**Small four-axis SCARA robot arm, table-mounted**

**Who needs it**
- Makers of small precision goods who pick, turn and place parts by hand today and have little bench space.

**Work**
- Reach 350 mm, payload 4 kg, vertical stroke 150 mm.
- Shoulder swings at least ±120°, elbow ±125°; the tool makes a full turn each way.
- Top speeds: shoulder and elbow 600°/s, vertical 1,100 mm/s, tool 2,600°/s.
- Each turning axis, moving alone, reaches top speed in 0.25 s: shoulder and elbow with 4 kg at full reach, the tool axis with 0.03 kg m².
- Presses down with 130 N. Repeats within ±0.02 mm.
- Two shifts a day, indoors, dry.

**Safety and upkeep**
- The load must not drop when power fails.
- If control is lost at full speed and load, the arm must stop before it strikes its own frame, and be repairable on site.
- Withstands a person leaning on it: 250 N on the frame, 150 N on the arm.
- Starts without homing after a month switched off.

**Fit**
- At most 620 mm high and 16 kg; the fixed part within 300 × 160 mm in plan.
- Table: four M8 threads on 135 × 120 mm; two 6 mm dowels, 120 mm apart, 20 mm behind the front bolts.
- Tools clamp on a 16 mm h7 spindle with an 11 mm bore.
- Separate existing controller: round M25 power plug, 25-pole D-sub for signals.
- The tool gets 15 electric lines, two 6 mm air lines and one 4 mm. No lead may hang loose or sweep wider than the arm.

**Business**
- 600 a year, middle price class.
- We mill, turn, cut and bend sheet, and assemble. Suppliers offer castings of all kinds, forgings, extrusions, plastic and rubber moulding, gears, springs, electronics, plating and painting.

---

**What the shoulder and elbow must turn**

With the arm straight, the load gives the shoulder 4 × 0.35² = 0.49 kg m². I estimate 0.47 for the arm and 0.07 for the rotor seen through its gear: 1.03 in all. Reaching 600°/s (10.5 rad/s) in 0.25 s takes 43 N m.

Belts alone would need about 50 to 1. In two equal stages that is 18 to 129 teeth; at 3 mm pitch the large pulley is 123 mm across, and 43 N m pulls 700 N in its belt. A strain wave unit does it in one step, without backlash, and its crossed roller bearing carries the arm. Size 17 allows a peak of 34 N m, which is too little. Size 20 allows 56, so the arm is at speed in 0.19 s. With the flexspline held the ratio is 51, and the motor runs at 5,100 rpm, under its 6,000. A 200 W motor gives 0.64 × 51 = 33 N m continuously, about 24 after losses.

The elbow gets size 17 and a 100 W motor. Its own 0.24 kg m² is easy. The harder case is the shoulder accelerating at 54 rad/s²: the load asks 4 × 0.35 × 0.175 × 54 = 13 N m of the elbow, and the head up to about 10 more, against 34. I split the reach 175 + 175. Both motors sit on their joints' axes. The elbow's rides in the second link, so the first link is only a hollow box.

**Leads that never change length**

Coaxial motors leave no hole for leads. A free hose from the base's back, 137 mm behind the shoulder, would have to span 312 mm with the arm straight and 132 mm at 132° of swing. That 180 mm of slack would flap about. So I stand a rigid column on the base's back and crank it forward until its head lies over the shoulder axis. From there to the elbow it is always 175 mm. A corrugated arch joins two swivels on those axes and turns with the first link.

The leads then only twist. With both joints at opposite ends, 132 + 141 = 273° spreads over 0.74 m between the ties, or 370° a metre, on cable rated for 540. The bundle lies in a braided PTFE sleeve, 20 mm in the elbows' 25 mm bores, so the sleeve takes the rubbing.

**One shaft that lifts and turns**

A screw beside a separate spindle needs a crosshead with 150 mm of free travel above the arm. I take a 16 mm ball screw spline, with both nuts on one hollow shaft. At 16 mm lead, 1,100 mm/s is 4,125 rpm at the nut and 4,813 at the motor through 36 to 42 teeth. A 10 mm lead would need 6,600 at the nut. When the tool turns, the controller must turn the screw nut with it, or the shaft climbs.

The lift motor gives 0.32 × 42/36 × 2π/0.016 = 147 N before losses, about 130 after. Load and shaft weigh 43 N.

The spline nut guides the shaft, so it goes at the bottom, bolted to the tray from below. At full stroke the tool end is 194.5 mm from it. With the nuts swapped it would be about 273 mm, and the shaft 2.8 times as limp. The screw nut stands on a plate above and takes only axial force.

The tool axis needs 0.03 × 45.4 / 0.25 = 5.4 N m. One belt at 11.2 to 1 would want a 224-tooth pulley, 214 mm across. Two stages, 18 to 56 and 20 to 72, fit under the hood and give 3.2 N m rated and 9.6 peak. The motor turns at 4,853 rpm.

**Stopping a runaway in very little room**

At full speed the straight arm holds ½ × 1.03 × 10.47² = 56 J, and a motor still driving adds about 14. Urethane takes some 1.3 J/cm³, so rubber alone would need 54 cm³: a ring 71 mm across at the 14 mm of height I have. The 27 mm sleeve that fits takes 8 J, enough for a bump.

The sleeve's post therefore bends. It is S355, with a 13 mm shank standing free inside the first link. Once bending has hardened the steel to its lowest tensile strength, the hinge carries 470 × 13³/6 = 172 N m and takes the other 62 J in 0.36 rad. A 12 mm shank would need 0.46, and the first link would then reach the column. A plain 30 mm bore would pinch the sleeve early and stop the post at about 0.37, so the bore's mouth is a slot, 46 mm long across the arm and 5 mm deep, which leaves the steel about 0.42. The sleeve's rim meets the slot's floor at 0.30 and must give way by 1 mm, which urethane does easily. With a stiff elbow the arm comes to rest at about 148°, less than 2° short of the column, so it needs a crash test, and every lot of bar gets a bend test. The nearly even force also protects the castings: steel at the grade's upper limit of 630 MPa presses with 231 N m / 26 mm = 8.9 kN, and I size them for 10 kN. The fixed posts' seats, 18 mm wide and 26 deep, then bear about 140 MPa at the mouth, against a yield of 165 or more.

The elbow isn't that stiff. The post's 6.6 kN at 70 mm slows the arm at about 400 rad/s², and the load then asks 4 × 0.35 × 0.175 × 400 = 98 N m of a gear that allows 34: the second link swings on toward the column.

At the elbow there is no height for such a post. There the two bare posts on the first link have the bending shanks, and the sleeved one is rigid.

**Making 600 a year**

Base, column, first link and tray are A356-T6 sand castings, cored where hollow; this volume is thin for die-casting tools. Side walls are 4 to 5.5 mm, and seats and mating faces are milled. Covers are moulded ABS of about 2.5 mm, because the hood's shape and the rear cover's sunk screw seats would be slow to form from sheet. Sheet-metal plates and the bracket are laser cut. Flanges, stop posts and the pulleys on the two nuts are machined from bar; the other pulleys are bought. The motors of lift and tool axis stand on plates on thick walls of the tray, which lead their heat into the casting.

**Building and reaching it**

The shoulder drive drops into the base from above; the first link goes on top. The second link is built on a bench: elbow drive, spline nut, two of the belts, then the shaft with its screw nut, then the motors with the last belt, and the bracket. It is bolted to the first link from below. Column, leads and arch follow, and then the hood. A slot down its tail lets it lift off past the arch, and a rear cover closes the slot.

The shoulder motor is reached through a hatch in the floor, so the robot must come off its table for that. After a shoulder crash the first link must be unbolted and lifted to change the post, whose spigot would otherwise catch the base's rim by 1 mm. After an elbow crash the second link comes off.

**Check against the brief**

- Reach 350 mm, stroke 150 mm: met. Payload 4 kg: met for drive torque; shaft deflection limits the speed, as below.
- Swing: ±132° and ±141°, met singly. Missed in combination: the controller keeps the sum within ±200°, or the hood meets the column. To ask the buyer: does any of the work need tighter folds?
- Tool turn ±360°: met.
- Speeds: motors suffice on all axes. With both joints at speed, 4 kg pulls outward with 384 N. At full stroke that bends the shaft nearly 2 mm, so fast moves need the tool drawn up. Full speed with the tool down is missed. The spindle's size is the buyer's: may the arm go slower there?
- Run-up: 0.19 s at the shoulder, less on the others; met by calculation.
- Pressing 130 N: met briefly, with a peak of about 390. Held for long, it has nothing to spare and rests on guessed losses: to be measured, and if it falls short, the motor must grow.
- Repeatability, and heat over two shifts under a closed hood: to be tested.
- Life at two shifts a day: open; that of reducers, belts and leads must be worked out from the buyer's cycle, still to be asked for.
- Power failure: the lift brake holds 147 N against 43. But the tool axis has no brake, and the load tries to unscrew the shaft with 0.11 N m. Only belt and motor friction hold that, and neither is certain: missed. This motor needs a brake like the lift's, good for 0.32 × 11.2 = 3.6 N m; it adds 32 mm and would run into the panel's lamp, so hood, bracket and column must grow by as much. The model that follows lacks this brake, and the column's crush buffer and the lift's upper ring named below; all three hold up its release.
- Runaway: the straight-arm case has less than 2° to spare and isn't shown, as the elbow gives way: how far it folds, and whether its gear survives, must be worked out. The stops of elbow and lift are to be tested; the lift's upper one is bare steel and needs a urethane ring like the lower, and a shaft 6 mm longer to make room for it. Missed with the elbow bent more than about 35° to the same side: the hood then meets the column before the post is spent, and only the controller guards those poses. The column needs a renewable crush buffer that catches the second link first; its depth, its force on column and tray, and the swing it costs must be worked out. Crash parts are replaceable on site.
- Leaning: 250 N on the column's head gives about 7 MPa of bending in its neck, or 8 once it has grown for that brake, against a yield of 165: met. 150 N on the hood, steadied by four rubber pads: to be tested.
- Restart: absolute encoders on a 2.7 Ah cell at 0.4 mA last 281 days, met. The cell is changed yearly. Two shifts on five days leave it 88 hours a week to feed, or 1.8 Ah a year, so even an old one has about 90 days left.
- Height 548 mm, or 580 with the tool axis's brake: met. Fixed part about 260 × 144 mm: met. Mass about 14 kg by estimate: to be weighed.
- Table, spindle, plugs and tool lines: met. Leads stay inside the arm's width: met.
- Price: not costed.

design.py (build123d, millimetres) builds the pieces and their assembly, and ends with product, the parts list, where each made piece names the folder of its shop programs. Its other words: bodies: what moves as one, the first standing still; joins: how the copies of a body hold; joints: a tree, each at 0 in the pose drawn; stops: copies that meet at the end of a range; loops: pins that close a linkage; couples: gears, screws, belts and cables; cables: drawn only; order: each copy with the way it comes from, and how far; show: about six seconds of the product at work; stands: false if it is held, hung or bolted down; mounted: what a wall, door or bench holds; yearly: how many are made in a year; spec: the ratings, loads, sizes and flows of such a product; drives: what moves each axis; tools: tool points with their payload; unit: two parts of one bought reducer or screw. Part 1 of 5:

FILE: design.py
"""Four-axis SCARA robot, standard version: 350 reach, 4 kg payload."""

import math
from functools import cache
from itertools import accumulate
from types import SimpleNamespace as Sizes

from build123d import *


# ---- Axes. J1 stands on the z axis, and the arm points to -x. Heights count from the table.
ARM_1, ARM_2 = 175, 175
J1_RANGE, J2_RANGE, J4_RANGE = 132, 141, 360
FOLD_LIMIT = 200  # the controller keeps the sum of J1 and J2 within this, either way, so that the hood stays clear of the column
STROKE, OVERTRAVEL, LEAD = 150, 4.5, 16

# ---- Shop standards
PITCH = {3: 0.5, 4: 0.7, 5: 0.8, 8: 1.25, 10: 1, 12: 1.75}  # M10 is the plugs' fine thread
CLEAR = {3: 3.4, 4: 4.5, 5: 5.5, 8: 9}
LEAD_IN = 0.5  # chamfer of bores and spigots
PILOT_PLAY, CLOSE_PLAY = 0.04, 0.02  # come off the spigot; the close one centres a motor on its reducer
DRAFT = math.tan(math.radians(1.5))
SKIN = 2.5  # wall of the mouldings
CASTING, BAR, PLATE = "aluminium A356", "aluminium 6061-T6", "aluminium 5052-H32"  # the castings come from the foundry in T6
STEEL_SHEET, FREE_CUTTING, STOP_STEEL, ACETAL = "mild steel S235", "free-cutting steel 11SMnPb30", "alloy steel 42CrMo4", "acetal (POM)"
BUFFER_STEEL = "structural steel S355"  # hot-rolled S355J2: it must bend far without a crack, so it is neither cold-drawn nor hardened


def on_circle(d, count, start=0, at=(0, 0)):
    turns = [math.radians(start + 360 * k / count) for k in range(count)]
    return [(at[0] + d / 2 * math.cos(t), at[1] + d / 2 * math.sin(t)) for t in turns]


def toward(at, length, angle):
    return at[0] + length * math.cos(math.radians(angle)), at[1] + length * math.sin(math.radians(angle))


def both_sides(*points):
    return [(x, side * y) for x, y in points for side in (1, -1)]


def shifted(points, by):
    return [(x + by[0], y + by[1]) for x, y in points]


# ---- Servo motors: flange face on z = 0, shaft toward +z
MOTOR_200 = Sizes(square=60, corner=6, flange=6, stator=50, pilot=50, pilot_h=3, pcd=70, m=4, shaft=14, shaft_l=30, key=5, end_m=5, core=30)
MOTOR_100 = Sizes(square=40, corner=3, flange=5, stator=52, pilot=30, pilot_h=2.5, pcd=45, m=3, shaft=8, shaft_l=25, key=3, end_m=3, core=18)
ENCODER_L, BRAKE_L, OUTLET, TAIL_SHAFT, FLAT = 19, 32, 6, 6, 0.5

# ---- Hat-type strain wave units with crossed roller bearing, sizes 20 and 17: brim on z = 0, output toward +z
SIZE_20 = Sizes(motor=MOTOR_200, flange=11, thread=7.2, od=95, pcd=88, ring=18.5, spline=70, length=28.5, out_pcd=62, teeth=51, recess=66, brim_seal=76, face_seal=53, screw=40)
SIZE_17 = Sizes(motor=MOTOR_100, flange=9, thread=5.8, od=80, pcd=74, ring=16.5, spline=60, length=26.5, out_pcd=53, teeth=43.4, recess=56, brim_seal=64, face_seal=45, screw=35)
RING_SCREWS, RING_START, OUTPUT_SCREWS, OUTPUT_START = 12, 15, 8, 22.5
BRIM, WAVE_WEB, BRIM_CORD, FACE_CORD, SQUEEZE = 2.5, 2, 1.5, 1, 0.2
BRIM_SEAL_Z, FACE_SEAL_Z = (cord * (1 - SQUEEZE) / 2 for cord in (BRIM_CORD, FACE_CORD))
GROOVE_WIDTH, PILOT_LEAD_IN = 1.36, 0.3  # of an O-ring's groove, in cords; of the motor's pilot, behind its O-ring
FLANGE_SPIGOT, BRIM_GROOVE = 1.5, 2  # height of the flange's spigot in the brim's recess; width of the brim O-ring's groove in the flange
CLOCK_PIN = Sizes(d=3, slip=3.1, ring_l=20, in_casting=6, output_l=12)  # ISO 2338: one clocks flange and brim on the casting, one the output on the link
GREASE_PLUG = Sizes(m=10, length=8, collar=14, head=3, key=5, seal=1)  # DIN 908 M10 x 1 on a ring DIN 7603, over each wave generator's screw
WAVE_RATIO = 51  # 50 to 1, with the flexspline held

# ---- Base, about J1 on the table
BASE_H, BASE_R, BASE_BACK, BASE_CORNER, BASE_EDGE = 169, 49, 137, 5, 2
BASE_WALL, BASE_PLATE, BASE_FILLET = 5.5, 8, 4  # side walls; roof, floor and back
SWELL_R, SWELL = 56, ((158, 56), (152.5, 54.8), (147, 52.4), (138, 49.6), (129, 48.7))  # z, radius under the reducer
FOOT_FRONT, FOOT_BACK, FOOT_HALF, FOOT_H, FOOT_CORNER = -51, 128, 72, 7.5, 8
FOOT_RELIEF, RELIEF_HALF, FOOT_SEAT, FOOT_SPOT, COVE = 2, 50, 6, 16, 2.5
FOOT_BOLTS, FOOT_BOLT_L = both_sides((-34, 60), (101, 60)), 16  # M8 on 135 x 120
FOOT_DOWELS, DOWEL = both_sides((-14, 60)), 6  # H7
J1_SEAT, J1_WAY, J1_RING_Z, J1_RING_R = BASE_H - 13, 80, 141, 53  # flange's seat, the motor's way, the ring that carries them
J1_THREAD = 11.5
HATCH, HATCH_AT, HATCH_CORNER = (120, 66), (27, 0), 12  # in the floor: a hand reaches J1's plugs, and the motor comes out
FLOOR_PLATE, FLOOR_CORNER, FLOOR_T, FLOOR_SEAT, FLOOR_PLAY = (138, 84), 8, 1.5, 3.5, 0.6  # shuts the hatch, sunk in the underside
FLOOR_SCREWS = [(-65, 0), (65, 0), *both_sides((0, 38))]
LID, LID_AT, LID_SCREWS = (46, 60), (101, 0), both_sides((-19, 25), (19, 25))  # on the roof, as thick as the floor plate
LID_WINDOW, LID_WINDOW_CORNER = (30, 36), 8  # over the leads that cross into the column
REAR_WINDOW, REAR_WINDOW_CORNER, REAR_Z, REAR_PLATE = (68, 53), 10, 40, (86, 62)  # the twist of a blow on J1's stop passes round these corners
REAR_SCREWS, REAR_THREAD = both_sides((24, 38.5), (-24, 38.5)), 6  # up from REAR_Z, across
CABLE_WINDOW, CABLE_Z = (20, 40), 114  # from the base into the column
COLUMN_FLANGE = Sizes(half=46.5, top=168, t=7, corner=4)  # lies on the base's back, and stands out on both sides of the heel
COLUMN_SCREWS = both_sides((79.5, 40.5), (161.5, 40.5))  # z, y
COLUMN_PINS, COLUMN_THREAD, COLUMN_BOSS = [(109, 18), (142, -18)], 11.5, (14, 19)  # bosses in the base: diameter, depth
COLUMN_SPOT, COLUMN_SEAT = 9, 6  # under the screws' heads: diameter, and what is left of the flange
SPRING_PIN = Sizes(d=4, length=16, wall=0.8, taper=0.75, slot=0.48)  # ISO 8752

# ---- Stops: a post with a urethane sleeve runs against two bare posts, 2.7 degrees past the range on J1 and 1.1 on J2
# J1's sleeve takes a bump. In a runaway the shank of its post is meant to bend over inside the link: that stops the arm and limits the force on the castings. Post and sleeve are then renewed
# On J2 the sleeve's post is rigid, and the two bare posts on the first link are meant to bend in the same way
STOP_POST = Sizes(core=15, head=15, h=12.5, edge=1.5, spigot=26)  # spigot: how deep it stands in its bored seat, which takes the blow
BUFFER_POST = Sizes(core=13, head=14.4, h=15, edge=0.5, sleeve=27)
BUFFER_SHANK = Sizes(d=13, length=24, root=3, cone=3)  # stands free in the link's bore; radius at its root, length of the cone behind the sleeve's collar
BUFFER_SEAT = Sizes(d=30, spigot=24, end_play=0.3, pillar=46, mouth=(46, 32), mouth_h=5)  # that bore holds the post's oiled spigot at its far end, in a pillar from floor to roof; its mouth is a slot across the arm, where post and sleeve can bend over
BUFFER_CLIP = Sizes(groove=31.4, groove_w=1.3, width=3, t=1.2, lug=4.8)  # DIN 472 30 x 1.2, under the spigot
BUFFER_ROOT, BUFFER_CLIP_Z = BUFFER_SHANK.length + BUFFER_SEAT.spigot, BUFFER_SHANK.length - BUFFER_CLIP.t
ELBOW_POST = Sizes(core=13, head=14.4, h=12.5, edge=0.5, spigot=8, sleeve=21)
ELBOW_SHANK = Sizes(d=10, length=12, root=3, cone=3)  # of J2's bare posts: it stands free in the mouth of their seats, above the spigot
STOP_LIP, STOP_SLEEVE_BORE = 1, 12.5
STOP_SPIGOT, STOP_M, STOP_STUD_L, STOP_RELIEF, STOP_BOSS, STOP_WEB = 18, 12, 14, (9.4, 2.7), 30, 20  # each of the other posts is one piece with its spigot and stud
STOP_KEY, STOP_KEY_HOLE = 6, (6.2, 7.5)  # hexagon socket, as deep as wide, and the hole that it is broached in
J1_STOP_R, J1_STOP_ANGLE, J2_STOP_R, J2_STOP_ANGLE = 70, 28, 52, 18
J1_STOPS = both_sides(toward((0, 0), J1_STOP_R, J1_STOP_ANGLE))
J2_STOPS = both_sides(toward((-ARM_1, 0), J2_STOP_R, J2_STOP_ANGLE))
LINK_STOP, TRAY_STOP = (-J1_STOP_R, 0), (-J2_STOP_R, 0)

# ---- Column, about J1 on the table. Its outlines are seen from the side: x, z
COLUMN_TOP, COLUMN_WALL, COLUMN_CORNER = 433.5, 4, 6
HEEL_TOP, HEEL_HALF, HEEL_FOOT, HEEL_BACK = 153, 35, 73, 201
SLOPE_LOW, SLOPE_HIGH = (161, 81), (HEEL_BACK, 132)
COLUMN_FRONT = [(138.5, HEEL_TOP), (138.5, 312), (15, 373), (-19, 378), (-25, COLUMN_TOP)]
COLUMN_FRONT_R = (26, 40, 17)
COLUMN_BACK, COLUMN_BACK_R = [(HEEL_BACK, HEEL_TOP), (HEEL_BACK + 1, 356), (60, COLUMN_TOP)], (48,)
COLUMN_RUNGS = [  # run along the front, run along the back, half width at the front, half width at the back
    (0, 0, HEEL_HALF, HEEL_HALF), (10, 10, 28.5, 28.5), (22, 22, 23.5, 23), (40, 40, 19.5, 19), (62, 62, 18, 17.5), (100, 104, 18, 17.5),
    (143, 174, 18, 17.5), (172, 224, 18, 18), (227, 284, 18, 22), (277, 323, 18.5, 25.5), (314, 340, 19, 27), (338, 348, 21.5, 27.5)]
CHIN_AT, CHIN_PAD = 0.31, (46, 14, 1.5)  # raised pad under the crank: its place along the slope, its size
HEAD_HALF, HEAD_WEB, HEAD_HOLE = (30, 28), 8, 40
SLOPE_WINDOW, SLOPE_PLATE, SLOPE_WALL = (46, 50), (61, 67), 7  # along the slope, across
SLOPE_SCREWS, SLOPE_THREAD = both_sides((25, 29.5), (-25, 29.5)), 6
CAP_TOP, CAP_FRONT, CAP_KNEE, CAP_BACK, CAP_HALF, CAP_TAIL_HALF, CAP_CORNER = 444, -27, 20, 53, 31.5, 29, 5
CAP_EDGE, CAP_SINK, SINK_D = 2, 4.5, 8
CAP_FRONT_SCREWS, CAP_BACK_SCREWS, CAP_THREAD = both_sides((-18, 22)), both_sides((40, 20)), 7.5

# ---- First link, about J1 on its underside
LINK_Z, LINK_H, LINK_HALF, LINK_FRONT, LINK_BACK, LINK_EDGE = 186, 53, 54, -ARM_1 - 53, 55, 2
LINK_WALL, LINK_INNER_R, LINK_STEP, LINK_BOSS, LINK_WEB = 4.5, 12, 9, 19.5, 17.5
LINK_PILOT, HEAD_ROOM, LINK_ACCESS = 9.5, 4, 72  # depth of the pilots, room for the reducers' screw heads
J1_STEP_END, J2_STEP_END = -88, -ARM_1 + 68
END_SCREWS, END_THREAD = both_sides((21, 48), (-21, 48)), 7  # up from the middle, across
END_CAP_H, END_FACET, END_FACET_H, NOTCH = 13, 41, 9.5, 7.4
COVER_HALF, COVER_CORNER, COVER_SCREW, DOME_R, DOME_RIM, DOME_H, PAN_H = 50, 6, 43.5, 47.5, 6, 10, 7
COVER_SCREWS = both_sides((COVER_SCREW, COVER_SCREW), (-COVER_SCREW, COVER_SCREW))

# ---- Second link, about J2 at the height of the hood's rim
RIM_Z, QUILL = 253, (-ARM_2, 0)
NOSE_R, TAIL_R, FLANK_R = 50, 54.5, 330
SKIRT_H, SKIRT_STEP, SKIRT_BLEND, WALL_LEAN = 32.5, 3.3, 3, math.tan(math.radians(2))
HOOD_ROWS = [  # z, nose radius, x of the crease, radius of the front flank
    (28, 47.6, -123, 330), (58, 43.6, -115, 380), (88, 38, -104, 450), (116, 33.4, -88, 540), (143, 29.4, -65, 620), (166, 26, -34, 700), (188, 22.5, 10, 780)]
DECK = [(-232, 76), (-209, 94), (-185, 111), (-157, 130), (-130, 145), (-102, 157), (-74, 166.5), (-44, 175), (0, 182.5), (60, 185.5)]
DECK_EDGE = 2.5
TURRET, TURRET_HOLE = ((88, 33.5, 1), (128, 29.5, 3), (144.5, 23.3, 0), (167, 22.7, 0)), 36  # z, radius, shift to the rear
ROOF, ROOF_KINK, ROOF_SLOPE, ROOF_EDGE, ROOF_BEND = 193, -60, 10, 2.5, 20
BLOCK_LOW = Sizes(z=124, front=-135, front_half=31, flank=340, tail=43.8, corner=10)
BLOCK_HIGH = Sizes(z=ROOF + 1, front=-125, front_half=27.5, flank=320, tail=42, corner=8)
ROOF_SCREWS = both_sides((-53, 30), (10, 32.5))
BROW_SCREWS, BROW_HOLE = both_sides((46.5, 25.5)), 4  # beside the user panel: down the slope, across
SWIVEL_WINDOW, LAMP_WINDOW, PANEL_WINDOW = 56, (-44, -8, 30), (-114, -64.5, 21.5)  # from x, to x, half width
SLOT_LEAN = math.tan(math.radians(0.5))  # of the slot down the hood's tail, by which it lifts off past the conduit
REAR_COVER = Sizes(front=28, gap=0.5, deck=185, roof=1.8, screws=[(60, 0), (170, 0)], boss=10.5, pocket=6.5)  # closes that slot; screws: up, across
HOOD_PAD = Sizes(d=10, crown=8.4, t=3, squeeze=0.4, z=9, spread=12, seat=12, seat_top=15)  # steadies the skirt on the tray; spread: degrees along the flank
TRAY_UNDER, TRAY_FLOOR, TRAY_PAD, TRAY_SEAT, TRAY_RIM, TRAY_GAP, TRAY_WALL = 1, 6, 10.5, 9, 30, 1.5, 4
J2_BOSS_R, J2_BOSS_H, J2_BOSS_CAST, J2_SPOT, J2_WAY, J2_SEAT, GATE_FLAT = 45, 22, 24, 91, 62, 12, 49
NUT_BOSS_D, NUT_BOSS_LOW, NUT_BOSS_HIGH, PAD_D, SPOT_D = 66, -8, 7.5, 14, 10
PILLARS, PILLAR_D, PILLAR_TOP = [*both_sides((-146, 43.5)), (-124, 18)], 10.5, 59
PLATE_PINS, PLATE_PIN = both_sides((-137, 45)), Sizes(d=4, length=12)  # ISO 2338: they set the screw nut on the spline nut's axis
PLATE_PIN_SLOT = 1  # the first pin's hole in the plate is so much longer than wide, along the line between the pins
PILLAR_THREAD, BOSS_THREAD = 10, 6.1
ACCESSORY_HOLES, ACCESSORY_THREAD = both_sides((-116, 50.5), (-76, 53)), 11  # M4
NUT_COVER_ROWS = [(TRAY_UNDER, 42.5, -120, 15), (-7, 42, -121, 14), (-13, 41.3, -139, 13), (-21.5, 34.5, -151, 12)]  # z, nose radius, tail's x, tail radius
NUT_COVER_FACET, NUT_COVER_WALL, SNOUT_D, SNOUT_LOW, SNOUT_HOLE = (86, 138), 2.2, 43, -36, 34
NUT_COVER_SCREWS, NUT_COVER_TAB = [(-171, 41), (-171, -41), (-100.5, 0)], 11

# ---- Ball screw spline, 16 x 16. The tool end is 16 h7 with a flat and a conical seat
SHAFT_D, SHAFT_BORE, SHAFT_L, SHAFT_Z, TOOL_END, HELIX_FROM, GROOVE_R, GROOVE_DEPTH = 16, 11, 340, 173.5, 30, 42, 1.5, 0.8
GROOVE_TURN, TOOL_TURN = 15, 150  # of the four straight grooves, which run from end to end, and of the tool's flat between two of them
COLLAR_D, COLLAR_H, COLLAR_SLIT, CLAMP_X, CLAMP_SEAT, CLAMP_SINK, COLLAR_TURN = 30, 10, 1.5, 11, 3.2, 6, 45
SHAFT_RING = Sizes(wire=1.6, gap=3.5, groove=0.9, recess=17.8, sunk=2.4, over=1)  # DIN 7993 A16, hooped by the upper collar, which it backs; over: the shaft's end above the collar
LIFT_BUFFER, LIFT_BUFFER_H = (18, 6), 6  # bore and wall; height: the urethane ring that the upper collar lands on
NUT = Sizes(ring=48, ring_h=21, flange=64, flange_h=6, pcd=56, nose=10, body=36)
# The spline nut is the shaft's guide, and sits in the tray, next to the tool. The screw nut stands on a plate above it and takes only the axial load
SPLINE_NUT = Sizes(pilot=36, pcd=28, m=4, length=52, face=NUT_BOSS_LOW + 25)
SCREW_NUT = Sizes(pilot=32, pcd=25, m=3, length=45, face=44)
NUT_PLATE_H, NUT_PLATE_CORNER, NUT_START = 10, 6.5, 30

# ---- Belts, GT, 3 mm pitch, set to 150 N a strand (roll) and 40 N (lift, idler)
BELT_PITCH, BELT_BACK, BELT_LAND, BELT_TOOTH = 3, 0.8, 0.38, ((0.35, 1.1), (0.9, 0))
PULLEY_FLANGE, PULLEY_PLAY, GROOVE_H, GROOVE_TOP, GROOVE_ROOT = 1.2, 1.3, 1.2, 1.9, 1.0


def pitch_r(teeth):
    return teeth * BELT_PITCH / (2 * math.pi)


def belt_drive(at, angle, large, small, teeth, width, z):
    """A belt from the large pulley at `at` to the small one, whose distance follows from the belt's length."""
    span = 100
    for _ in range(20):
        lean = math.asin((pitch_r(large) - pitch_r(small)) / span)
        span = (teeth * BELT_PITCH - pitch_r(large) * (math.pi + 2 * lean) - pitch_r(small) * (math.pi - 2 * lean)) / (2 * math.cos(lean))
    return Sizes(at=at, to=toward(at, span, angle), angle=angle, span=span, lean=lean, large=large, small=small, teeth=teeth, width=width, z=z)


LIFT_BELT = belt_drive(QUILL, 11.5, 42, 36, 115, 9, 36)
ROLL_BELT = belt_drive(QUILL, -20, 72, 20, 100, 15, 20)
IDLER_BELT = belt_drive(ROLL_BELT.to, 3, 56, 18, 72, 9, 63.5)
LIFT_MOTOR, IDLER, ROLL_MOTOR = LIFT_BELT.to, ROLL_BELT.to, IDLER_BELT.to
LIFT_PULLEY = Sizes(nut=SCREW_NUT, teeth=LIFT_BELT.large, pilot=4, web=14, seat=4.7, sink=6)  # seat: what is left under the screws' heads
ROLL_PULLEY = Sizes(nut=SPLINE_NUT, teeth=ROLL_BELT.large, pilot=6, web=12, seat=3.7, sink=7.5)
PULLEY_BORE = 17.5

# ---- The motors of J3 and J4 lie on plates, and these on thick walls of the tray, which take their heat. A spring balance pulls each plate by its eye
MOTOR_PLATE_T, SLOT_TRAVEL, SLOT_THREAD, PULL_EYE = 5, 4, 8, 5
PEDESTAL_INSIDE, PEDESTAL_INSET, LIFT_PILLAR_D = 43.2, 8.3, 12  # from the link's middle; from its plan, at the rim
LIFT_MOUNT = Sizes(z=44, wall=(-84, -34), side=1, slots=[(-14, 25.5), (22, 25.5), (-28, -12)], eye=(25.5, 0),
                   edge=[(-22, 31.5), (-22, -4), (-35.5, -4), (-35.5, -21), (21, -21), (31.5, -6), (31.5, 31.5)])
ROLL_MOUNT = Sizes(z=71.5, wall=(-71, -31), side=-1, slots=[(-12, -25), (2, -25), (16, -25)], eye=(25.5, -8),
                   edge=[(-22, 21), (-22, -31), (12, -31), (25.5, -29.5), (31.5, -15), (31.5, -1), (21, 21)])

# ---- J4's idler, with a pulley on each end. A screw draws its housing back to tension the roll belt, and two screws from under the tray clamp it
IDLER_BEARING = Sizes(bore=12, od=28, width=8, race=17.1, lip=17.7, ball=0)  # 6001
IDLER_H, IDLER_LIP, IDLER_WAY, IDLER_SPACER, IDLER_GROOVE = 47, 1.5, 24, 27.9, (29.4, 1.3)
IDLER_FOOT = Sizes(front=7, h=21, bay=29)  # the housing stands on its rear half; the small pulley turns in the bay under the bearings
IDLER_TAIL = Sizes(start=19, end=30, h=30)
IDLER_PLAN = [(-17.5, 7.5), (-8, 17.5), (16, 22.5), (IDLER_TAIL.end, 6.5)]  # one half
IDLER_CLAMPS, IDLER_THREAD, IDLER_PAD, IDLER_SINK = both_sides((13.5, 16)), 9.5, 15, (10, 5)  # width of the pads under the foot; width and depth of the heads' sinks
TENSIONER = Sizes(z=33, gap=4, seat=8, post=(10, 14), top=37, step=27.5, notch=5, thread=10.5)  # the post that its screw pulls against
SEAT_TIGHT, END_PLAY = 0.005, 0.01  # of the idler shaft: k5 in the bearings, h6 in the pulleys
IDLER_SHOULDER, IDLER_SHOULDER_L, IDLER_END, IDLER_END_GAP, IDLER_END_THREAD = 15, 5.5, 10, 0.3, 10
KEY = Sizes(width=3, length=10, in_shaft=1.8, in_hub=1.4, chamfer=0.2)  # DIN 6885 A

# ---- Bracket, swivels and conduit
SHEET, BEND_R = 3, 3
PANEL_Z, PANEL_KINK, FRONT_LEG, BACK_LEG = ROOF - SKIN - SHEET, ROOF_KINK + 0.7, -118, 29.5  # the sheet's inner face
BRACKET_FRONT_SCREWS, BRACKET_BACK_SCREWS = [(-130.5, 7.5), (-130.5, 25)], both_sides((39.5, 5.5))
SWIVEL_BEARING = Sizes(bore=30, od=42, width=7, race=34.2, lip=37.8, ball=3.4)
SWIVEL_Z = COLUMN_TOP  # underside of both bearings, which are a push fit and are shut in by shoulders and snap rings
SWIVEL_HOUSING_D, SWIVEL_HOUSING_H, SWIVEL_HOUSING_EDGE, SWIVEL_PCD, SWIVEL_HOLE = 56, 10, 1.5, 49, 39.5
SLEEVE_D, SLEEVE_FOOT, SLEEVE_TOP, SLEEVE_BORE, SLEEVE_NECK, SLEEVE_END, SLEEVE_GROOVE = 44, 13, 27.5, 25, 33, -4, (29, 1.6)
CLIP_T, CLIP_WIDTH, RELIEF = 1.5, 2.3, (32.4, 3)  # relief of the thread: diameter, width
SLEEVE_MOUTH = 1.5  # radius at both ends of the cable way
TIE = Sizes(strap=(4.8, 1.2), saddle=7.5, posts=(10, 20), thread=6.5, sink=(6.5, 5))
COLUMN_TIE_Z, BRACKET_TIE_Z = 145, 116  # the harness is tied in the column's heel and on the bracket's rear leg, and twists freely between
SHEATH = Sizes(d=20, wall=0.5, past=4)  # of braided PTFE, from tie to tie and so far past each: it bears all rubbing, and rolls in the elbows with 5 of play
BUNDLE_D, HARNESS_R, HARNESS_LEAN_R = 18.5, 60, 95  # the leads in it; its bends in column and elbows; its lean under the J2 swivel
HARNESS_CRANK, HARNESS_LEAN = (319, 397), (162, 134)  # heights of its corners in the column, and above the hood's rim
LAY = Sizes(start=355, end=640, ease=50, turns=1.2)  # along the harness: through the arch each lead runs inside and outside in turn
CONDUIT_M, CONDUIT_PITCH, CONDUIT_THREAD = 32, 1.5, 9  # M32 x 1.5
ELBOW_PIVOT, ELBOW_TILT, ELBOW_R, ELBOW_D, ELBOW_NUT, ELBOW_RIBS = 11, 40, 28, 37, (12, 40, 50), 18  # nut: from, to, diameter
ELBOW_REACH = ELBOW_R * math.tan(math.radians(ELBOW_TILT / 2))  # from the pivot to each end of the bend
CONDUIT_D, CONDUIT_ROOT, CONDUIT_BORE, CONDUIT_WAVE, CONDUIT_IN = 34, 30.5, 28, 3.6, 18
ELBOW_Z = SWIVEL_Z + SLEEVE_TOP
ARCH_FOOT = toward((0, ELBOW_PIVOT), ELBOW_NUT[1], 90 - ELBOW_TILT)
ARCH_R = (ARM_1 / 2 - ARCH_FOOT[0]) / math.cos(math.radians(ELBOW_TILT))

# ---- User panel (down the slope from its kink, across), rear plate (up, across), boards
AIR_6, AIR_4 = Sizes(tube=6, m=14, af=17), Sizes(tube=4, m=12, af=14)
DSUB_15, DSUB_25 = Sizes(pins=15, holes=33.3, shell=25.2, rear=27.5), Sizes(pins=25, holes=47, shell=39, rear=41.3)  # IEC 60807, shells A and B
DSUB_REAR, DSUB_PLAY = 10.7, 0.7  # height of the rear shell, which passes the cut-out
CLINCH_HOLE, JACK_POST_L = 4.2, 5
PANEL_AIR_6, PANEL_AIR_4, PANEL_DSUB = both_sides((15.5, 12)), (30.5, 0), (45.5, 0)
LAMP, BUTTON, PANEL_M = (-33, -20), (-33, 20), 12
REAR_AIR_6, REAR_AIR_4, REAR_USER, REAR_SIGNAL = [(-11, -23), (11, -23)], (0, -7), (0, 9.5), (0, 26)
POWER_AT, POWER_M, POWER_D, POWER_L = (-6, 0), 25, 32, 23
BOARD_T, GYRO_AT, GYRO_BOARD, GYRO_LEG_L = 1.6, (-101.5, 36), (28, 36), 50
BOARD_CORNER = 2
GYRO_HOLES = both_sides((-4.5, 12.5), (9, 12.5))
BATTERY_Z, BATTERY_BOARD, BATTERY_LEG_L, BATTERY_HOLES = 122, (72, 44), 5, [(-18, 0), (31, 0)]
BATTERY_WINDOW = Sizes(at=(BRACKET_TIE_Z - BATTERY_Z, 0), d=7.5)  # the tie's post passes through the board
CELL = Sizes(d=14.5, length=50.5, y=14, z=116)  # ER14505, across the front of the bracket
CELL_CLIP = Sizes(d=14.3, width=12, band=1.4, hole=15.5, end=21.5)  # drawn a little closer than the cell
USER_LEAD = Sizes(z=120, body=(16, 20, 8), lug=(21, 6), lug_t=2, cable=3)  # socket behind the front leg: its mouth; up, across, thick; its screw

BASE_EARTH, TRAY_EARTH, PLATE_EARTH = (70, 25), (-19.5, 34), (15, -18.5)
EARTH_LUG = Sizes(d=12, low=18, seat=20, high=27, spot=14)  # on the base's wall, over the hatch
EARTH_TAG, TOOTHED_WASHER, EARTH_STUD_L = Sizes(t=0.8, barrel=3.3, start=6.2, end=11), 0.5, 10

UP, DOWN = (Align.CENTER, Align.CENTER, Align.MIN), (Align.CENTER, Align.CENTER, Align.MAX)


# ================================================================ Features, used inside a BuildPart
def boss(d, z0, z1, at=((0, 0),), mode=Mode.ADD):
    with Locations(*[(x, y, z0) for x, y in at]):
        Cylinder(d / 2, z1 - z0, align=UP, mode=mode)


def bore(d, z0, z1, at=((0, 0),)):
    boss(d, z0, z1, at, Mode.SUBTRACT)


def block(x0, x1, half, z0, z1, mode=Mode.ADD):
    with Locations(((x0 + x1) / 2, 0, z0)):
        Box(x1 - x0, 2 * half, z1 - z0, align=UP, mode=mode)


def drill_depth(m, thread):
    return thread + 2.5 * PITCH[m]


def holes(plane, at, d, depth, mode=Mode.SUBTRACT):
    """Holes into the face that lies on plane."""
    with Locations(*[plane.location * Pos(x, y) for x, y in at]):
        Cylinder(d / 2, depth, align=DOWN, mode=mode)


def tapped(plane, at, m, thread, mode=Mode.SUBTRACT):
    """Blind threads into the face that lies on plane."""
    holes(plane, at, m, thread, mode)
    holes(plane, at, m - PITCH[m], drill_depth(m, thread), mode)


def reamed(plane, at, d, depth):
    """Blind holes for dowels that go in so deep."""
    holes(plane, at, d, depth + 1)
    holes(plane, at, d - 0.2, depth + 2)


def lead_in(plane, d, at=(0, 0)):
    """The chamfer at the mouth of a bore in the face that lies on plane."""
    with Locations(plane.location * Pos(*at)):
        Cone(d / 2 - LEAD_IN, d / 2 + LEAD_IN, 2 * LEAD_IN, align=DOWN, mode=Mode.SUBTRACT)


def stop_root(post):
    return post.spigot + STOP_STUD_L


def stop_seats(plane, at, post):
    """For the stop posts' spigots and studs."""
    holes(plane, at, STOP_SPIGOT, post.spigot)
    holes(plane, at, STOP_M, stop_root(post))
    for centre in at:
        lead_in(plane, STOP_SPIGOT, centre)


def clock_pin(pcd):
    return [(-pcd / 2, 0)]


def top(z):
    return Plane.XY.offset(z)


def under(z):
    return Plane((0, 0, z), (1, 0, 0), (0, 0, -1))


def flipped(points):
    """Points of the plan, as a plane from under() counts them."""
    return [(x, -y) for x, y in points]


def outline(points, plane=Plane.XY, radius=0):
    with BuildSketch(plane) as sketch:
        with BuildLine():
            Polyline(*points, close=True)
        make_face()
        if radius:
            fillet(sketch.vertices(), radius)
    return sketch.sketch


def turned(points, mode=Mode.ADD):
    """Revolves the half section (radius, z) about z."""
    revolve(outline(points, Plane.XZ), Axis.Z, mode=mode)


def window(plane, size, radius, depth, at=(0, 0), taper=0):
    with BuildSketch(plane) as sketch:
        with Locations(at):
            RectangleRounded(*size, radius)
    return extrude(sketch.sketch, -depth, taper=taper, mode=Mode.SUBTRACT)


def meeting(p, rp, q, rq):
    """The point at rp from p and rq from q, to the right of the way from p to q."""
    span = math.dist(p, q)
    along = (rp**2 - rq**2 + span**2) / (2 * span)
    return toward(p, rp, math.degrees(math.atan2(q[1] - p[1], q[0] - p[0]) - math.acos(along / rp)))


def beyond(centre, through, radius):
    """The point at radius from centre, on the way through another point."""
    return toward(centre, radius, math.degrees(math.atan2(through[1] - centre[1], through[0] - centre[0])))


# ================================================================ Base
BACK_FACE = Plane((BASE_BACK, 0, 0), (0, 0, 1), (1, 0, 0))  # its x is up
SLOPE_ANGLE = math.degrees(math.atan2(SLOPE_HIGH[1] - SLOPE_LOW[1], SLOPE_HIGH[0] - SLOPE_LOW[0]))
SLOPE_FACE = Plane(Pos((SLOPE_LOW[0] + SLOPE_HIGH[0]) / 2, 0, (SLOPE_LOW[1] + SLOPE_HIGH[1]) / 2) * Rot(0, -SLOPE_ANGLE, 0) * Rot(180, 0, 0))  # its x runs up the slope


def base_plan(z, radius, back, corner):
    with BuildSketch(top(z)) as plan:
        with BuildLine():
            Polyline((0, -radius), (back, -radius), (back, radius), (0, radius))
            ThreePointArc((0, radius), (-radius, 0), (0, -radius))
        make_face()
        fillet(plan.vertices().group_by(Axis.X)[-1], corner)
    return plan.sketch


@cache
def base_skin():
    with BuildPart() as skin:
        extrude(base_plan(0, BASE_R, BASE_BACK, BASE_CORNER), BASE_H, dir=(0, 0, 1))
        with BuildSketch(Plane.XZ):  # swell under the reducer
            with BuildLine():
                swell = [(r, z) for z, r in SWELL]
                Polyline(swell[-1], (0, swell[-1][1]), (0, BASE_H), (SWELL_R, BASE_H), swell[0])
                Spline(*swell, tangents=((0, -1), (-0.05, -1)))
            make_face()
        revolve(axis=Axis.Z)
        rise = FOOT_HALF * DRAFT  # the foot drafts both ways from the parting on y = 0
        with BuildPart() as foot:
            with BuildSketch() as plan:
                Polygon((FOOT_FRONT, 0), (FOOT_FRONT + rise, -FOOT_HALF), (FOOT_BACK - rise, -FOOT_HALF), (FOOT_BACK, 0), (FOOT_BACK - rise, FOOT_HALF), (FOOT_FRONT + rise, FOOT_HALF), align=None)
                fillet([v for v in plan.vertices() if abs(v.Y) > 1], FOOT_CORNER)
            extrude(amount=2 * FOOT_H)
            with BuildPart(mode=Mode.INTERSECT) as coved:
                extrude(outline([(-FOOT_HALF, 0), (FOOT_HALF, 0), (FOOT_HALF, FOOT_H), (0, FOOT_H + rise), (-FOOT_HALF, FOOT_H)], Plane.YZ), 2 * BASE_BACK, both=True)
                extrude(base_plan(0, BASE_R, BASE_BACK, BASE_CORNER), 3 * FOOT_H, dir=(0, 0, 1))
                fillet([e for e in coved.edges(Select.NEW) if FOOT_H < e.center().Z < 2 * FOOT_H and e.center().X < BASE_BACK - 1], COVE)
    return skin.part


@cache
def base_room():
    """The sand core's shape"""
    with BuildPart() as room:
        extrude(base_plan(BASE_PLATE, BASE_R - BASE_WALL, BASE_BACK - BASE_PLATE, BASE_FILLET + 2), BASE_H - 2 * BASE_PLATE, dir=(0, 0, 1))
        fillet(room.edges().group_by(Axis.Z)[0] + room.edges().group_by(Axis.Z)[-1], BASE_FILLET)
        block(-SWELL_R, J1_RING_R, SWELL_R, J1_RING_Z, BASE_H, Mode.SUBTRACT)
        with BuildSketch(top(BASE_H)):  # the stops' bosses run into the side walls
            for x, y in J1_STOPS:
                SlotCenterPoint((x, math.copysign(BASE_R, y)), (x, y), STOP_BOSS)
        extrude(amount=-stop_root(STOP_POST), mode=Mode.SUBTRACT)
        with BuildSketch(top(EARTH_LUG.low)):
            SlotCenterPoint((BASE_EARTH[0], BASE_R), BASE_EARTH, EARTH_LUG.d)
        extrude(amount=EARTH_LUG.high - EARTH_LUG.low, mode=Mode.SUBTRACT)
        with BuildSketch(BACK_FACE):  # bosses for the column's screws, which run into the side walls
            for z, y in COLUMN_SCREWS:
                SlotCenterPoint((z, math.copysign(BASE_R, y)), (z, y), COLUMN_BOSS[0])
        extrude(amount=-COLUMN_BOSS[1], mode=Mode.SUBTRACT)
    return room.part


@cache
def make_base():
    with BuildPart() as base:
        add(base_skin())
        fillet(base.edges().group_by(Axis.Z)[-1], BASE_EDGE)
        add(base_room(), mode=Mode.SUBTRACT)
        block(FOOT_FRONT - 1, BASE_BACK + 1, RELIEF_HALF, 0, FOOT_RELIEF, Mode.SUBTRACT)
        bore(CLEAR[8], 0, 2 * FOOT_H, FOOT_BOLTS)
        bore(FOOT_SPOT, FOOT_SEAT, 2 * FOOT_H, FOOT_BOLTS)
        bore(DOWEL, 0, 2 * FOOT_H, FOOT_DOWELS)
        bore(SIZE_20.od, J1_SEAT, BASE_H)
        lead_in(top(BASE_H), SIZE_20.od)
        bore(J1_WAY, J1_RING_Z, J1_SEAT)
        tapped(top(J1_SEAT), on_circle(SIZE_20.pcd, RING_SCREWS, RING_START), 3, J1_THREAD)
        reamed(top(J1_SEAT), clock_pin(SIZE_20.pcd), CLOCK_PIN.d, CLOCK_PIN.in_casting)
        stop_seats(top(BASE_H), J1_STOPS, STOP_POST)
        window(top(BASE_H), LID_WINDOW, LID_WINDOW_CORNER, BASE_PLATE, LID_AT)
        bore(3, BASE_H - BASE_PLATE, BASE_H, shifted(LID_SCREWS, LID_AT))
        window(under(0), HATCH, HATCH_CORNER, BASE_PLATE + BASE_FILLET, HATCH_AT)
        window(under(0), [side + FLOOR_PLAY for side in FLOOR_PLATE], FLOOR_CORNER, FLOOR_SEAT, HATCH_AT)
        bore(3, 0, BASE_PLATE + 1, shifted(FLOOR_SCREWS, HATCH_AT))
        bore(EARTH_LUG.spot, EARTH_LUG.low, EARTH_LUG.seat, [BASE_EARTH])
        bore(4, EARTH_LUG.low, EARTH_LUG.high, [BASE_EARTH])
        window(BACK_FACE, REAR_WINDOW[::-1], REAR_WINDOW_CORNER, BASE_PLATE, (REAR_Z, 0))
        window(BACK_FACE, CABLE_WINDOW[::-1], BASE_FILLET + 2, BASE_PLATE, (CABLE_Z, 0))
        tapped(BACK_FACE, shifted(REAR_SCREWS, (REAR_Z, 0)), 3, REAR_THREAD)
        tapped(BACK_FACE, COLUMN_SCREWS, 5, COLUMN_THREAD)
        holes(BACK_FACE, COLUMN_PINS, SPRING_PIN.d, BASE_PLATE)
    return base.part


# ================================================================ Column
def rung(front, back, half_front, half_back, corner):
    """A section of the column between two points of its side view, crowned for draft toward the parting on y = 0."""
    a, b = Vector(front[0], 0, front[1]), Vector(back[0], 0, back[1])
    depth, crown = (b - a).length, 1.4 * DRAFT
    section = Face(Wire.make_polygon([(-crown * half_front, 0), (0, -half_front), (depth, -half_back), (depth + crown * half_back, 0), (depth, half_back), (0, half_front)]))
    return Plane(a, b - a, (b - a).cross(Vector(0, 1, 0))) * section.fillet_2d(corner, [v for v in section.vertices() if abs(v.Y) > 1])


def side_line(points, radii):
    """A line of the side view with its rounded corners."""
    edges, at = [], points[0]
    for before, corner, after, radius in zip(points, points[1:], points[2:], radii):
        u, v = (Vector(corner) - Vector(before)).normalized(), (Vector(after) - Vector(corner)).normalized()
        reach = radius * math.tan(math.radians(u.get_angle(v)) / 2)
        start, end = Vector(corner) - u * reach, Vector(corner) + v * reach
        edges += [Edge.make_line(at, start), Edge.make_tangent_arc(start, u, end)]
        at = end
    return Wire(edges + [Edge.make_line(at, points[-1])])


def eased(rows, count):
    """Rows at even steps of their first value, on curves through the given ones that never overshoot."""
    rates = [[(v - u) / (b[0] - a[0]) for u, v in zip(a, b)] for a, b in zip(rows, rows[1:])]
    slopes = [rates[0], *([2 * p * q / (p + q) if p * q > 0 else 0 for p, q in zip(a, b)] for a, b in zip(rates, rates[1:])), rates[-1]]
    for i in range(count):
        s = rows[0][0] + (rows[-1][0] - rows[0][0]) * i / (count - 1)
        k = min(max(k for k, row in enumerate(rows) if row[0] <= s), len(rows) - 2)
        h = rows[k + 1][0] - rows[k][0]
        t = (s - rows[k][0]) / h
        yield [(1 + 2 * t) * (1 - t) ** 2 * a + t * (1 - t) ** 2 * h * p + t * t * (3 - 2 * t) * b + t * t * (t - 1) * h * q for a, b, p, q in zip(rows[k], rows[k + 1], slopes[k], slopes[k + 1])]


@cache
def column_neck(wall=0):
    """From the heel to the head; with a wall, the room inside."""
    front, back = side_line(COLUMN_FRONT, COLUMN_FRONT_R), side_line(COLUMN_BACK, COLUMN_BACK_R)
    rungs = [*COLUMN_RUNGS, (front.length, back.length, *HEAD_HALF)]
    runs = accumulate((max(q[0] - p[0], q[1] - p[1]) for p, q in zip(rungs, rungs[1:])), initial=0)
    sections = []
    for _, a, b, half_front, half_back in eased([(run, *row) for run, row in zip(runs, rungs)], 42):
        ends = []
        for line, run, inward in ((front, a, -1), (back, b, 1)):
            at, way = line.position_at(min(run / line.length, 1)), line.tangent_at(min(run / line.length, 1))
            ends.append((at.X - inward * wall * way.Y, at.Y + inward * wall * way.X))
        flare = 1.15 if a < COLUMN_RUNGS[2][0] else 1
        sections.append(rung(*ends, half_front - wall * flare, half_back - wall * flare, COLUMN_CORNER - wall * 0.6))
    return Solid.make_loft([section.outer_wire() for section in sections])


def crowned(x0, x1, half, rise=DRAFT):
    """A strip from x0 to x1 whose ends draft both ways from y = 0."""
    return [(x0, half), (x0 - half * rise, 0), (x0, -half), (x1, -half), (x1 + half * rise, 0), (x1, half)]


@cache
def column_flange(stock):
    """Bears on the base."""
    size = COLUMN_FLANGE
    with BuildPart() as flange:
        with BuildSketch(BACK_FACE.offset(-stock)) as face:
            Polygon(*crowned(HEEL_FOOT, size.top, size.half), align=None)
            fillet([v for v in face.vertices() if abs(v.Y) > 1], size.corner)
        extrude(amount=2 * size.t, dir=(1, 0, 0))
        extrude(outline(crowned(BASE_BACK - size.t, BASE_BACK + size.t, size.half)), 2 * BASE_H, dir=(0, 0, 1), mode=Mode.INTERSECT)
    return flange.part


@cache
def column_skin(stock=0):
    """With stock: the flange and the slope as cast."""
    with BuildPart() as skin:
        extrude(rung((COLUMN_FRONT[0][0], HEEL_TOP), (HEEL_BACK, HEEL_TOP), HEEL_HALF, HEEL_HALF, COLUMN_CORNER), HEEL_TOP - HEEL_FOOT + 2, dir=(0, 0, -1))
        add(column_flange(stock))
        extrude(outline(crowned(HEEL_FOOT, BASE_H, COLUMN_FLANGE.half), BACK_FACE.offset(-10)), HEEL_BACK, dir=(1, 0, 0), mode=Mode.INTERSECT)
        rise = HEEL_HALF * DRAFT * bool(stock)
        across = Plane(SLOPE_FACE.origin, SLOPE_FACE.y_dir, SLOPE_FACE.x_dir)
        extrude(outline([(-HEEL_HALF - 1, stock), (0, stock + rise), (HEEL_HALF + 1, stock), (HEEL_HALF + 1, 40), (-HEEL_HALF - 1, 40)], across), SLOPE_PLATE[0], both=True, mode=Mode.SUBTRACT)
        add(column_neck(), clean=False)
        crank, knee = (Vector(x, 0, z) for x, z in COLUMN_FRONT[2:0:-1])
        with BuildSketch(Plane(crank + (knee - crank) * CHIN_AT, knee - crank, (knee - crank).cross(Vector(0, -1, 0))).offset(-1)):
            RectangleRounded(*CHIN_PAD[:2], 4)
        extrude(amount=CHIN_PAD[2] + 1, taper=10, clean=False)
    return skin.part


@cache
def column_room():
    """The sand core's shape"""
    inner = [SLOPE_FACE.from_local_coords((s, 0, -SLOPE_WALL)) for s in (-SLOPE_WINDOW[0] / 2 - 6, SLOPE_WINDOW[0] / 2 + 6)]
    front, back = BASE_BACK + BASE_PLATE, HEEL_BACK - COLUMN_WALL - 1
    heel = [(front, inner[0].Z), (inner[0].X, inner[0].Z), (inner[1].X, inner[1].Z), (back, HEEL_TOP - 8), (back, HEEL_TOP + 3), (front, HEEL_TOP + 3)]
    with BuildPart() as room:
        extrude(outline(heel, Plane.XZ, 3), SLOPE_WINDOW[1] / 2 + 1, both=True)
        add(column_neck(COLUMN_WALL), clean=False)
        with BuildSketch(top(COLUMN_TOP - HEAD_WEB)):
            Rectangle(HEEL_BACK, HEEL_BACK)
        extrude(amount=2 * HEAD_WEB, mode=Mode.SUBTRACT, clean=False)
    return room.part

@cache
def column_windows(past=0):
    """Where the core leaves the heel"""
    with BuildPart() as windows:
        with BuildSketch(SLOPE_FACE.offset(past)):
            RectangleRounded(*SLOPE_WINDOW, 5)
        extrude(amount=-SLOPE_WALL - 1 - past)
        with BuildSketch(BACK_FACE.offset(-past)):
            with Locations((CABLE_Z, 0)):
                RectangleRounded(*CABLE_WINDOW[::-1], BASE_FILLET + 2)
        extrude(amount=BASE_PLATE + 1 + past)
    return windows.part


@cache
def make_column():
    with BuildPart() as bores:
        holes(BACK_FACE.offset(BASE_PLATE + 1), COLUMN_SCREWS, CLEAR[5], BASE_PLATE + 1, Mode.ADD)
        holes(BACK_FACE.offset(BASE_PLATE + 1), COLUMN_SCREWS, COLUMN_SPOT, BASE_PLATE + 1 - COLUMN_SEAT, Mode.ADD)
        holes(BACK_FACE.offset(BASE_PLATE + 1), COLUMN_PINS, SPRING_PIN.d, BASE_PLATE + 1, Mode.ADD)
        boss(HEAD_HOLE, COLUMN_TOP - HEAD_WEB - 1, COLUMN_TOP)
        holes(BACK_FACE.offset(BASE_PLATE + 1), [(COLUMN_TIE_Z, 0)], CLEAR[3], BASE_PLATE + 1, Mode.ADD)
        holes(BACK_FACE.offset(TIE.sink[1]), [(COLUMN_TIE_Z, 0)], *TIE.sink, Mode.ADD)
        tapped(SLOPE_FACE, SLOPE_SCREWS, 3, SLOPE_THREAD, Mode.ADD)
        tapped(top(COLUMN_TOP), CAP_FRONT_SCREWS + CAP_BACK_SCREWS, 4, CAP_THREAD, Mode.ADD)
        add(column_windows())
    with BuildPart() as column:
        add(column_skin(), clean=False)
        add(column_room(), mode=Mode.SUBTRACT, clean=False)
        add(bores.part, mode=Mode.SUBTRACT, clean=False)
    return column.part


CAP_PLAN = [(CAP_FRONT, -CAP_HALF), (CAP_KNEE, -CAP_HALF), (CAP_BACK, -CAP_TAIL_HALF), (CAP_BACK, CAP_TAIL_HALF), (CAP_KNEE, CAP_HALF), (CAP_FRONT, CAP_HALF)]
CAP_H = CAP_TOP - COLUMN_TOP


@cache
def make_column_cap():
    with BuildPart() as cap:
        extrude(outline(CAP_PLAN, radius=CAP_CORNER), CAP_H)
        chamfer(cap.edges().group_by(Axis.Z)[-1], CAP_EDGE)
        bore(SWIVEL_BEARING.od, 0, SWIVEL_BEARING.width)
        lead_in(under(0), SWIVEL_BEARING.od)
        bore(SWIVEL_HOLE, 0, CAP_H)
        bore(CLEAR[4], 0, CAP_H, CAP_FRONT_SCREWS + CAP_BACK_SCREWS)
        bore(SINK_D, CAP_H - CAP_SINK, CAP_H, CAP_FRONT_SCREWS)
    return cap.part


# ================================================================ First link
LINK_ENDS = [Plane((LINK_FRONT, 0, LINK_H / 2), (0, 0, 1), (-1, 0, 0)), Plane((LINK_BACK, 0, LINK_H / 2), (0, 0, 1), (1, 0, 0))]
LINK_SEATS = [(under(0), SIZE_20), (Plane((-ARM_1, 0, LINK_H)), SIZE_17)]  # the face that each reducer enters


@cache
def link_room(past=0):
    """The sand core's shape"""
    with BuildPart() as room:
        with BuildSketch(LINK_ENDS[1].offset(past)):
            RectangleRounded(LINK_H - 2 * LINK_WALL, 2 * (LINK_HALF - LINK_WALL), LINK_INNER_R)
        extrude(amount=LINK_FRONT - LINK_BACK - 2 * past)
        steps = ([(J1_STEP_END - 10, 0), (LINK_BACK + past, 0), (LINK_BACK + past, LINK_STEP), (J1_STEP_END, LINK_STEP)],
                 [(J2_STEP_END + 10, LINK_H), (LINK_FRONT - past, LINK_H), (LINK_FRONT - past, LINK_H - LINK_STEP), (J2_STEP_END, LINK_H - LINK_STEP)])
        for step in steps:
            extrude(outline(step, Plane.XZ), LINK_HALF, both=True, mode=Mode.SUBTRACT)
        for face, _ in LINK_SEATS:
            with Locations(face):
                Cone(LINK_ACCESS / 2 + 3.5, LINK_ACCESS / 2 + 8, LINK_BOSS, align=DOWN, mode=Mode.SUBTRACT)
        bore(BUFFER_SEAT.pillar, 0, LINK_H, [LINK_STOP])
        bore(STOP_BOSS, LINK_H - stop_root(STOP_POST), LINK_H, J2_STOPS)
        x, y = J2_STOPS[0]  # webs tie the stops' bosses to each other and to the reducers'
        block(x - STOP_WEB / 2, x + STOP_WEB / 2, y, LINK_H - stop_root(STOP_POST), LINK_H, Mode.SUBTRACT)
        block(LINK_STOP[0], -LINK_ACCESS / 2, STOP_WEB / 2, 0, LINK_BOSS, Mode.SUBTRACT)
    return room.part


@cache
def make_first_link():
    with BuildPart() as link:
        with BuildSketch(LINK_ENDS[1]):
            RectangleRounded(LINK_H, 2 * LINK_HALF, LINK_EDGE)
        extrude(amount=LINK_FRONT - LINK_BACK)
        add(link_room(), mode=Mode.SUBTRACT)
        for face, size in LINK_SEATS:
            holes(face, [(0, 0)], size.od + 1, HEAD_ROOM)
            holes(face, [(0, 0)], size.spline, LINK_PILOT)
            lead_in(face.offset(-HEAD_ROOM), size.spline)
            holes(face, on_circle(size.out_pcd, OUTPUT_SCREWS, OUTPUT_START), CLEAR[4], LINK_WEB)
            holes(face, clock_pin(size.out_pcd), CLOCK_PIN.d, LINK_WEB)
            holes(face, [(0, 0)], GREASE_PLUG.m, LINK_WEB)
            far = Plane(face.origin - face.z_dir * LINK_H, (1, 0, 0), -face.z_dir)
            holes(far, [(0, 0)], LINK_ACCESS, LINK_H - LINK_WEB)
            holes(far, COVER_SCREWS, 3, 2 * LINK_WALL)
        bore(BUFFER_SEAT.d, 0, BUFFER_ROOT + BUFFER_SEAT.end_play, [LINK_STOP])
        with BuildSketch():  # the slot at its mouth
            with Locations(LINK_STOP):
                SlotOverall(*BUFFER_SEAT.mouth, rotation=90)
        extrude(amount=BUFFER_SEAT.mouth_h, mode=Mode.SUBTRACT)
        lead_in(under(BUFFER_SEAT.mouth_h), BUFFER_SEAT.d, LINK_STOP)
        bore(BUFFER_CLIP.groove, BUFFER_CLIP_Z, BUFFER_CLIP_Z + BUFFER_CLIP.groove_w, [LINK_STOP])
        stop_seats(top(LINK_H), J2_STOPS, STOP_POST)
        for face in LINK_ENDS:
            tapped(face, END_SCREWS, 3, END_THREAD)
    return link.part


def notched(wall, at):
    """Notches for screw heads in a cover that stands on z = 0; in its room, the walls round them."""
    with Locations(*[(x, y, -1 if wall else SKIN) for x, y in at]):
        Cone(NOTCH / 2 + wall * 0.8, NOTCH / 2 + wall * 0.8 + 20 * DRAFT, 20, align=UP, mode=Mode.SUBTRACT)


@cache
def end_cap_body(wall=0):
    half, facet, high = LINK_HALF - wall, END_FACET - wall * 0.3, END_FACET_H - wall
    with BuildPart() as body:
        with BuildSketch():
            RectangleRounded(LINK_H - 2 * wall, 2 * half, LINK_EDGE)
        extrude(amount=END_CAP_H + 1, taper=1.5)
        with BuildSketch(Plane.YZ):
            with BuildLine():
                Polyline((-facet, high), (-LINK_HALF - 1, SKIN - wall * 1.1), (-LINK_HALF - 1, -1), (LINK_HALF + 1, -1), (LINK_HALF + 1, SKIN - wall * 1.1), (facet, high))
                ThreePointArc((facet, high), (0, END_CAP_H - wall), (-facet, high))
            make_face()
        extrude(amount=LINK_H, both=True, mode=Mode.INTERSECT)
        notched(wall, END_SCREWS)
    return body.part


@cache
def shoulder_cover_body(wall=0):
    rim, crown = (DOME_R - 2.5 - wall * 0.7, DOME_RIM - wall), (0, DOME_H - wall)
    with BuildPart() as body:
        with BuildSketch(Plane.XZ):
            with BuildLine():
                Polyline(crown, (0, 0), (DOME_R - wall, 0), rim)
                TangentArc(crown, rim, tangent=(1, 0))
            make_face()
        revolve(axis=Axis.Z)
        if not wall:
            with BuildSketch():
                RectangleRounded(2 * COVER_HALF, 2 * COVER_HALF, COVER_CORNER)
            extrude(amount=SKIN, taper=2)
    return body.part


@cache
def elbow_cover_body(wall=0):
    with BuildPart() as body:
        with BuildSketch():
            RectangleRounded(2 * (COVER_HALF - wall), 2 * (COVER_HALF - wall), COVER_CORNER - wall)
        extrude(amount=PAN_H - wall, taper=3)
        chamfer(body.edges().group_by(Axis.Z)[-1], 1.5 - wall * 0.3)
        with Locations(*[(x, y, -1 if wall else SKIN) for x, y in on_circle(2 * math.sqrt(2) * COVER_HALF, 4, 45)]):  # the corners are dropped for the screws
            Cone(14 + wall, 14 + wall + 20 * DRAFT, 20, align=UP, mode=Mode.SUBTRACT)
    return body.part


def cover(body, screws):
    with BuildPart() as shell:
        add(body())
        add(body(SKIN), mode=Mode.SUBTRACT)
        bore(CLEAR[3], 0, SKIN, screws)
    return shell.part


def make_end_cap():
    return cover(end_cap_body, END_SCREWS)


def make_shoulder_cover():
    return cover(shoulder_cover_body, COVER_SCREWS)


def make_elbow_cover():
    return cover(elbow_cover_body, COVER_SCREWS)


# ================================================================ Second link
TURRET_TOP = TURRET[-1][0]
FLANK_CENTRE = meeting(QUILL, FLANK_R - NOSE_R, (0, 0), FLANK_R - TAIL_R)


def mirrored(point):
    return point[0], -point[1]


def link_plan(z, inset):
    """The egg-shaped plan of the second link, inset from the hood's rim."""
    nose, tail = beyond(FLANK_CENTRE, QUILL, FLANK_R - inset), beyond(FLANK_CENTRE, (0, 0), FLANK_R - inset)
    with BuildSketch(top(z)) as plan:
        with BuildLine():
            ThreePointArc(mirrored(nose), (QUILL[0] - NOSE_R + inset, 0), nose)
            RadiusArc(nose, tail, FLANK_R - inset)
            ThreePointArc(tail, (TAIL_R - inset, 0), mirrored(tail))
            RadiusArc(mirrored(tail), mirrored(nose), FLANK_R - inset)
        make_face()
    return plan.sketch.face()


def hood_section(z, nose_r, crease_x, front_r, wall):
    """Nose, front flank, crease, rear flank and tail at one height."""
    inset = SKIRT_STEP + (z - SKIRT_H) * WALL_LEAN + wall
    crease = crease_x, FLANK_CENTRE[1] + math.sqrt((FLANK_R - inset) ** 2 - (crease_x - FLANK_CENTRE[0]) ** 2)
    nose = beyond(meeting(QUILL, front_r - nose_r + wall, crease, front_r), QUILL, front_r)
    tail = beyond(FLANK_CENTRE, (0, 0), FLANK_R - inset)
    with BuildSketch(top(z)) as section:
        with BuildLine():
            ThreePointArc(mirrored(nose), (QUILL[0] - nose_r + wall, 0), nose)
            RadiusArc(nose, crease, front_r)
            RadiusArc(crease, tail, FLANK_R - inset)
            ThreePointArc(tail, (TAIL_R - inset, 0), mirrored(tail))
            RadiusArc(mirrored(tail), mirrored(crease), FLANK_R - inset)
            RadiusArc(mirrored(crease), mirrored(nose), front_r)
        make_face()
    return section.sketch.face()


def block_section(row, wall):
    front, flank = (row.front + wall, row.front_half - wall), row.flank - wall
    tail = beyond(meeting(front, flank, (0, 0), row.flank - row.tail), (0, 0), flank)
    with BuildSketch(top(row.z)) as section:
        with BuildLine():
            Line(mirrored(front), front)
            RadiusArc(front, tail, flank)
            ThreePointArc(tail, (row.tail - wall, 0), mirrored(tail))
            RadiusArc(mirrored(tail), mirrored(front), flank)
        make_face()
        fillet(section.vertices().group_by(Axis.X)[0], row.corner - wall)
    return section.sketch.face()


@cache
def hood_body(wall=0):
    """The hood's outside; with a wall, the room inside."""
    with BuildPart() as flanks:
        loft([hood_section(*row, wall) for row in HOOD_ROWS])
        slopes = [(b[1] - a[1]) / (b[0] - a[0]) for a, b in zip([DECK[0], *DECK], [*DECK[1:], DECK[-1]])]
        deck = [(x, z - wall * math.hypot(1, slope)) for (x, z), slope in zip(DECK, slopes)]
        with BuildSketch(Plane.XZ):
            with BuildLine():
                Spline(*deck)
                Polyline(deck[-1], (deck[-1][0], 2 * ROOF), (deck[0][0], 2 * ROOF), deck[0])
            make_face()
        extrude(amount=2 * TAIL_R, both=True, mode=Mode.SUBTRACT)
        if not wall:
            fillet(max(flanks.faces(), key=lambda face: face.normal_at().Z).edges(), DECK_EDGE)
    with BuildPart() as raised:
        loft([block_section(BLOCK_LOW, wall), block_section(BLOCK_HIGH, wall)], ruled=True)
        kink = (ROOF_KINK + wall * math.tan(math.radians(ROOF_SLOPE / 2)), ROOF - wall)
        with BuildSketch(Plane.XZ) as roof:
            Polygon(toward(kink, 100, 180 + ROOF_SLOPE), kink, (TAIL_R, kink[1]), (TAIL_R, 2 * ROOF), (QUILL[0], 2 * ROOF), align=None)
            fillet(roof.vertices().sort_by_distance((*kink, 0))[0], ROOF_BEND - wall)
        extrude(amount=TAIL_R, both=True, mode=Mode.SUBTRACT)
        if not wall:
            fillet([e for e in raised.edges() if e.bounding_box().min.Z > ROOF - 15 and not (abs(e.center().Y) < 1 and abs(e.center().X - ROOF_KINK) < 5)], ROOF_EDGE)
    with BuildPart() as turret:
        for z, r, shift in TURRET:
            with BuildSketch(Plane((QUILL[0] + shift, 0, min(z, TURRET_TOP - wall)))):
                Circle(r - wall)
        loft(ruled=True)
        if not wall:
            fillet(turret.edges().group_by(Axis.Z)[-1], 1)
    with BuildPart() as body:
        step = SKIRT_H - wall * 0.5
        loft([link_plan(0, wall), link_plan(step, wall + step * DRAFT), link_plan(step + 2 * SKIRT_BLEND, wall + step * DRAFT + 2 * SKIRT_BLEND)], ruled=True)
        add(flanks.part)
        add(raised.part)
        add(turret.part)
    return body.part
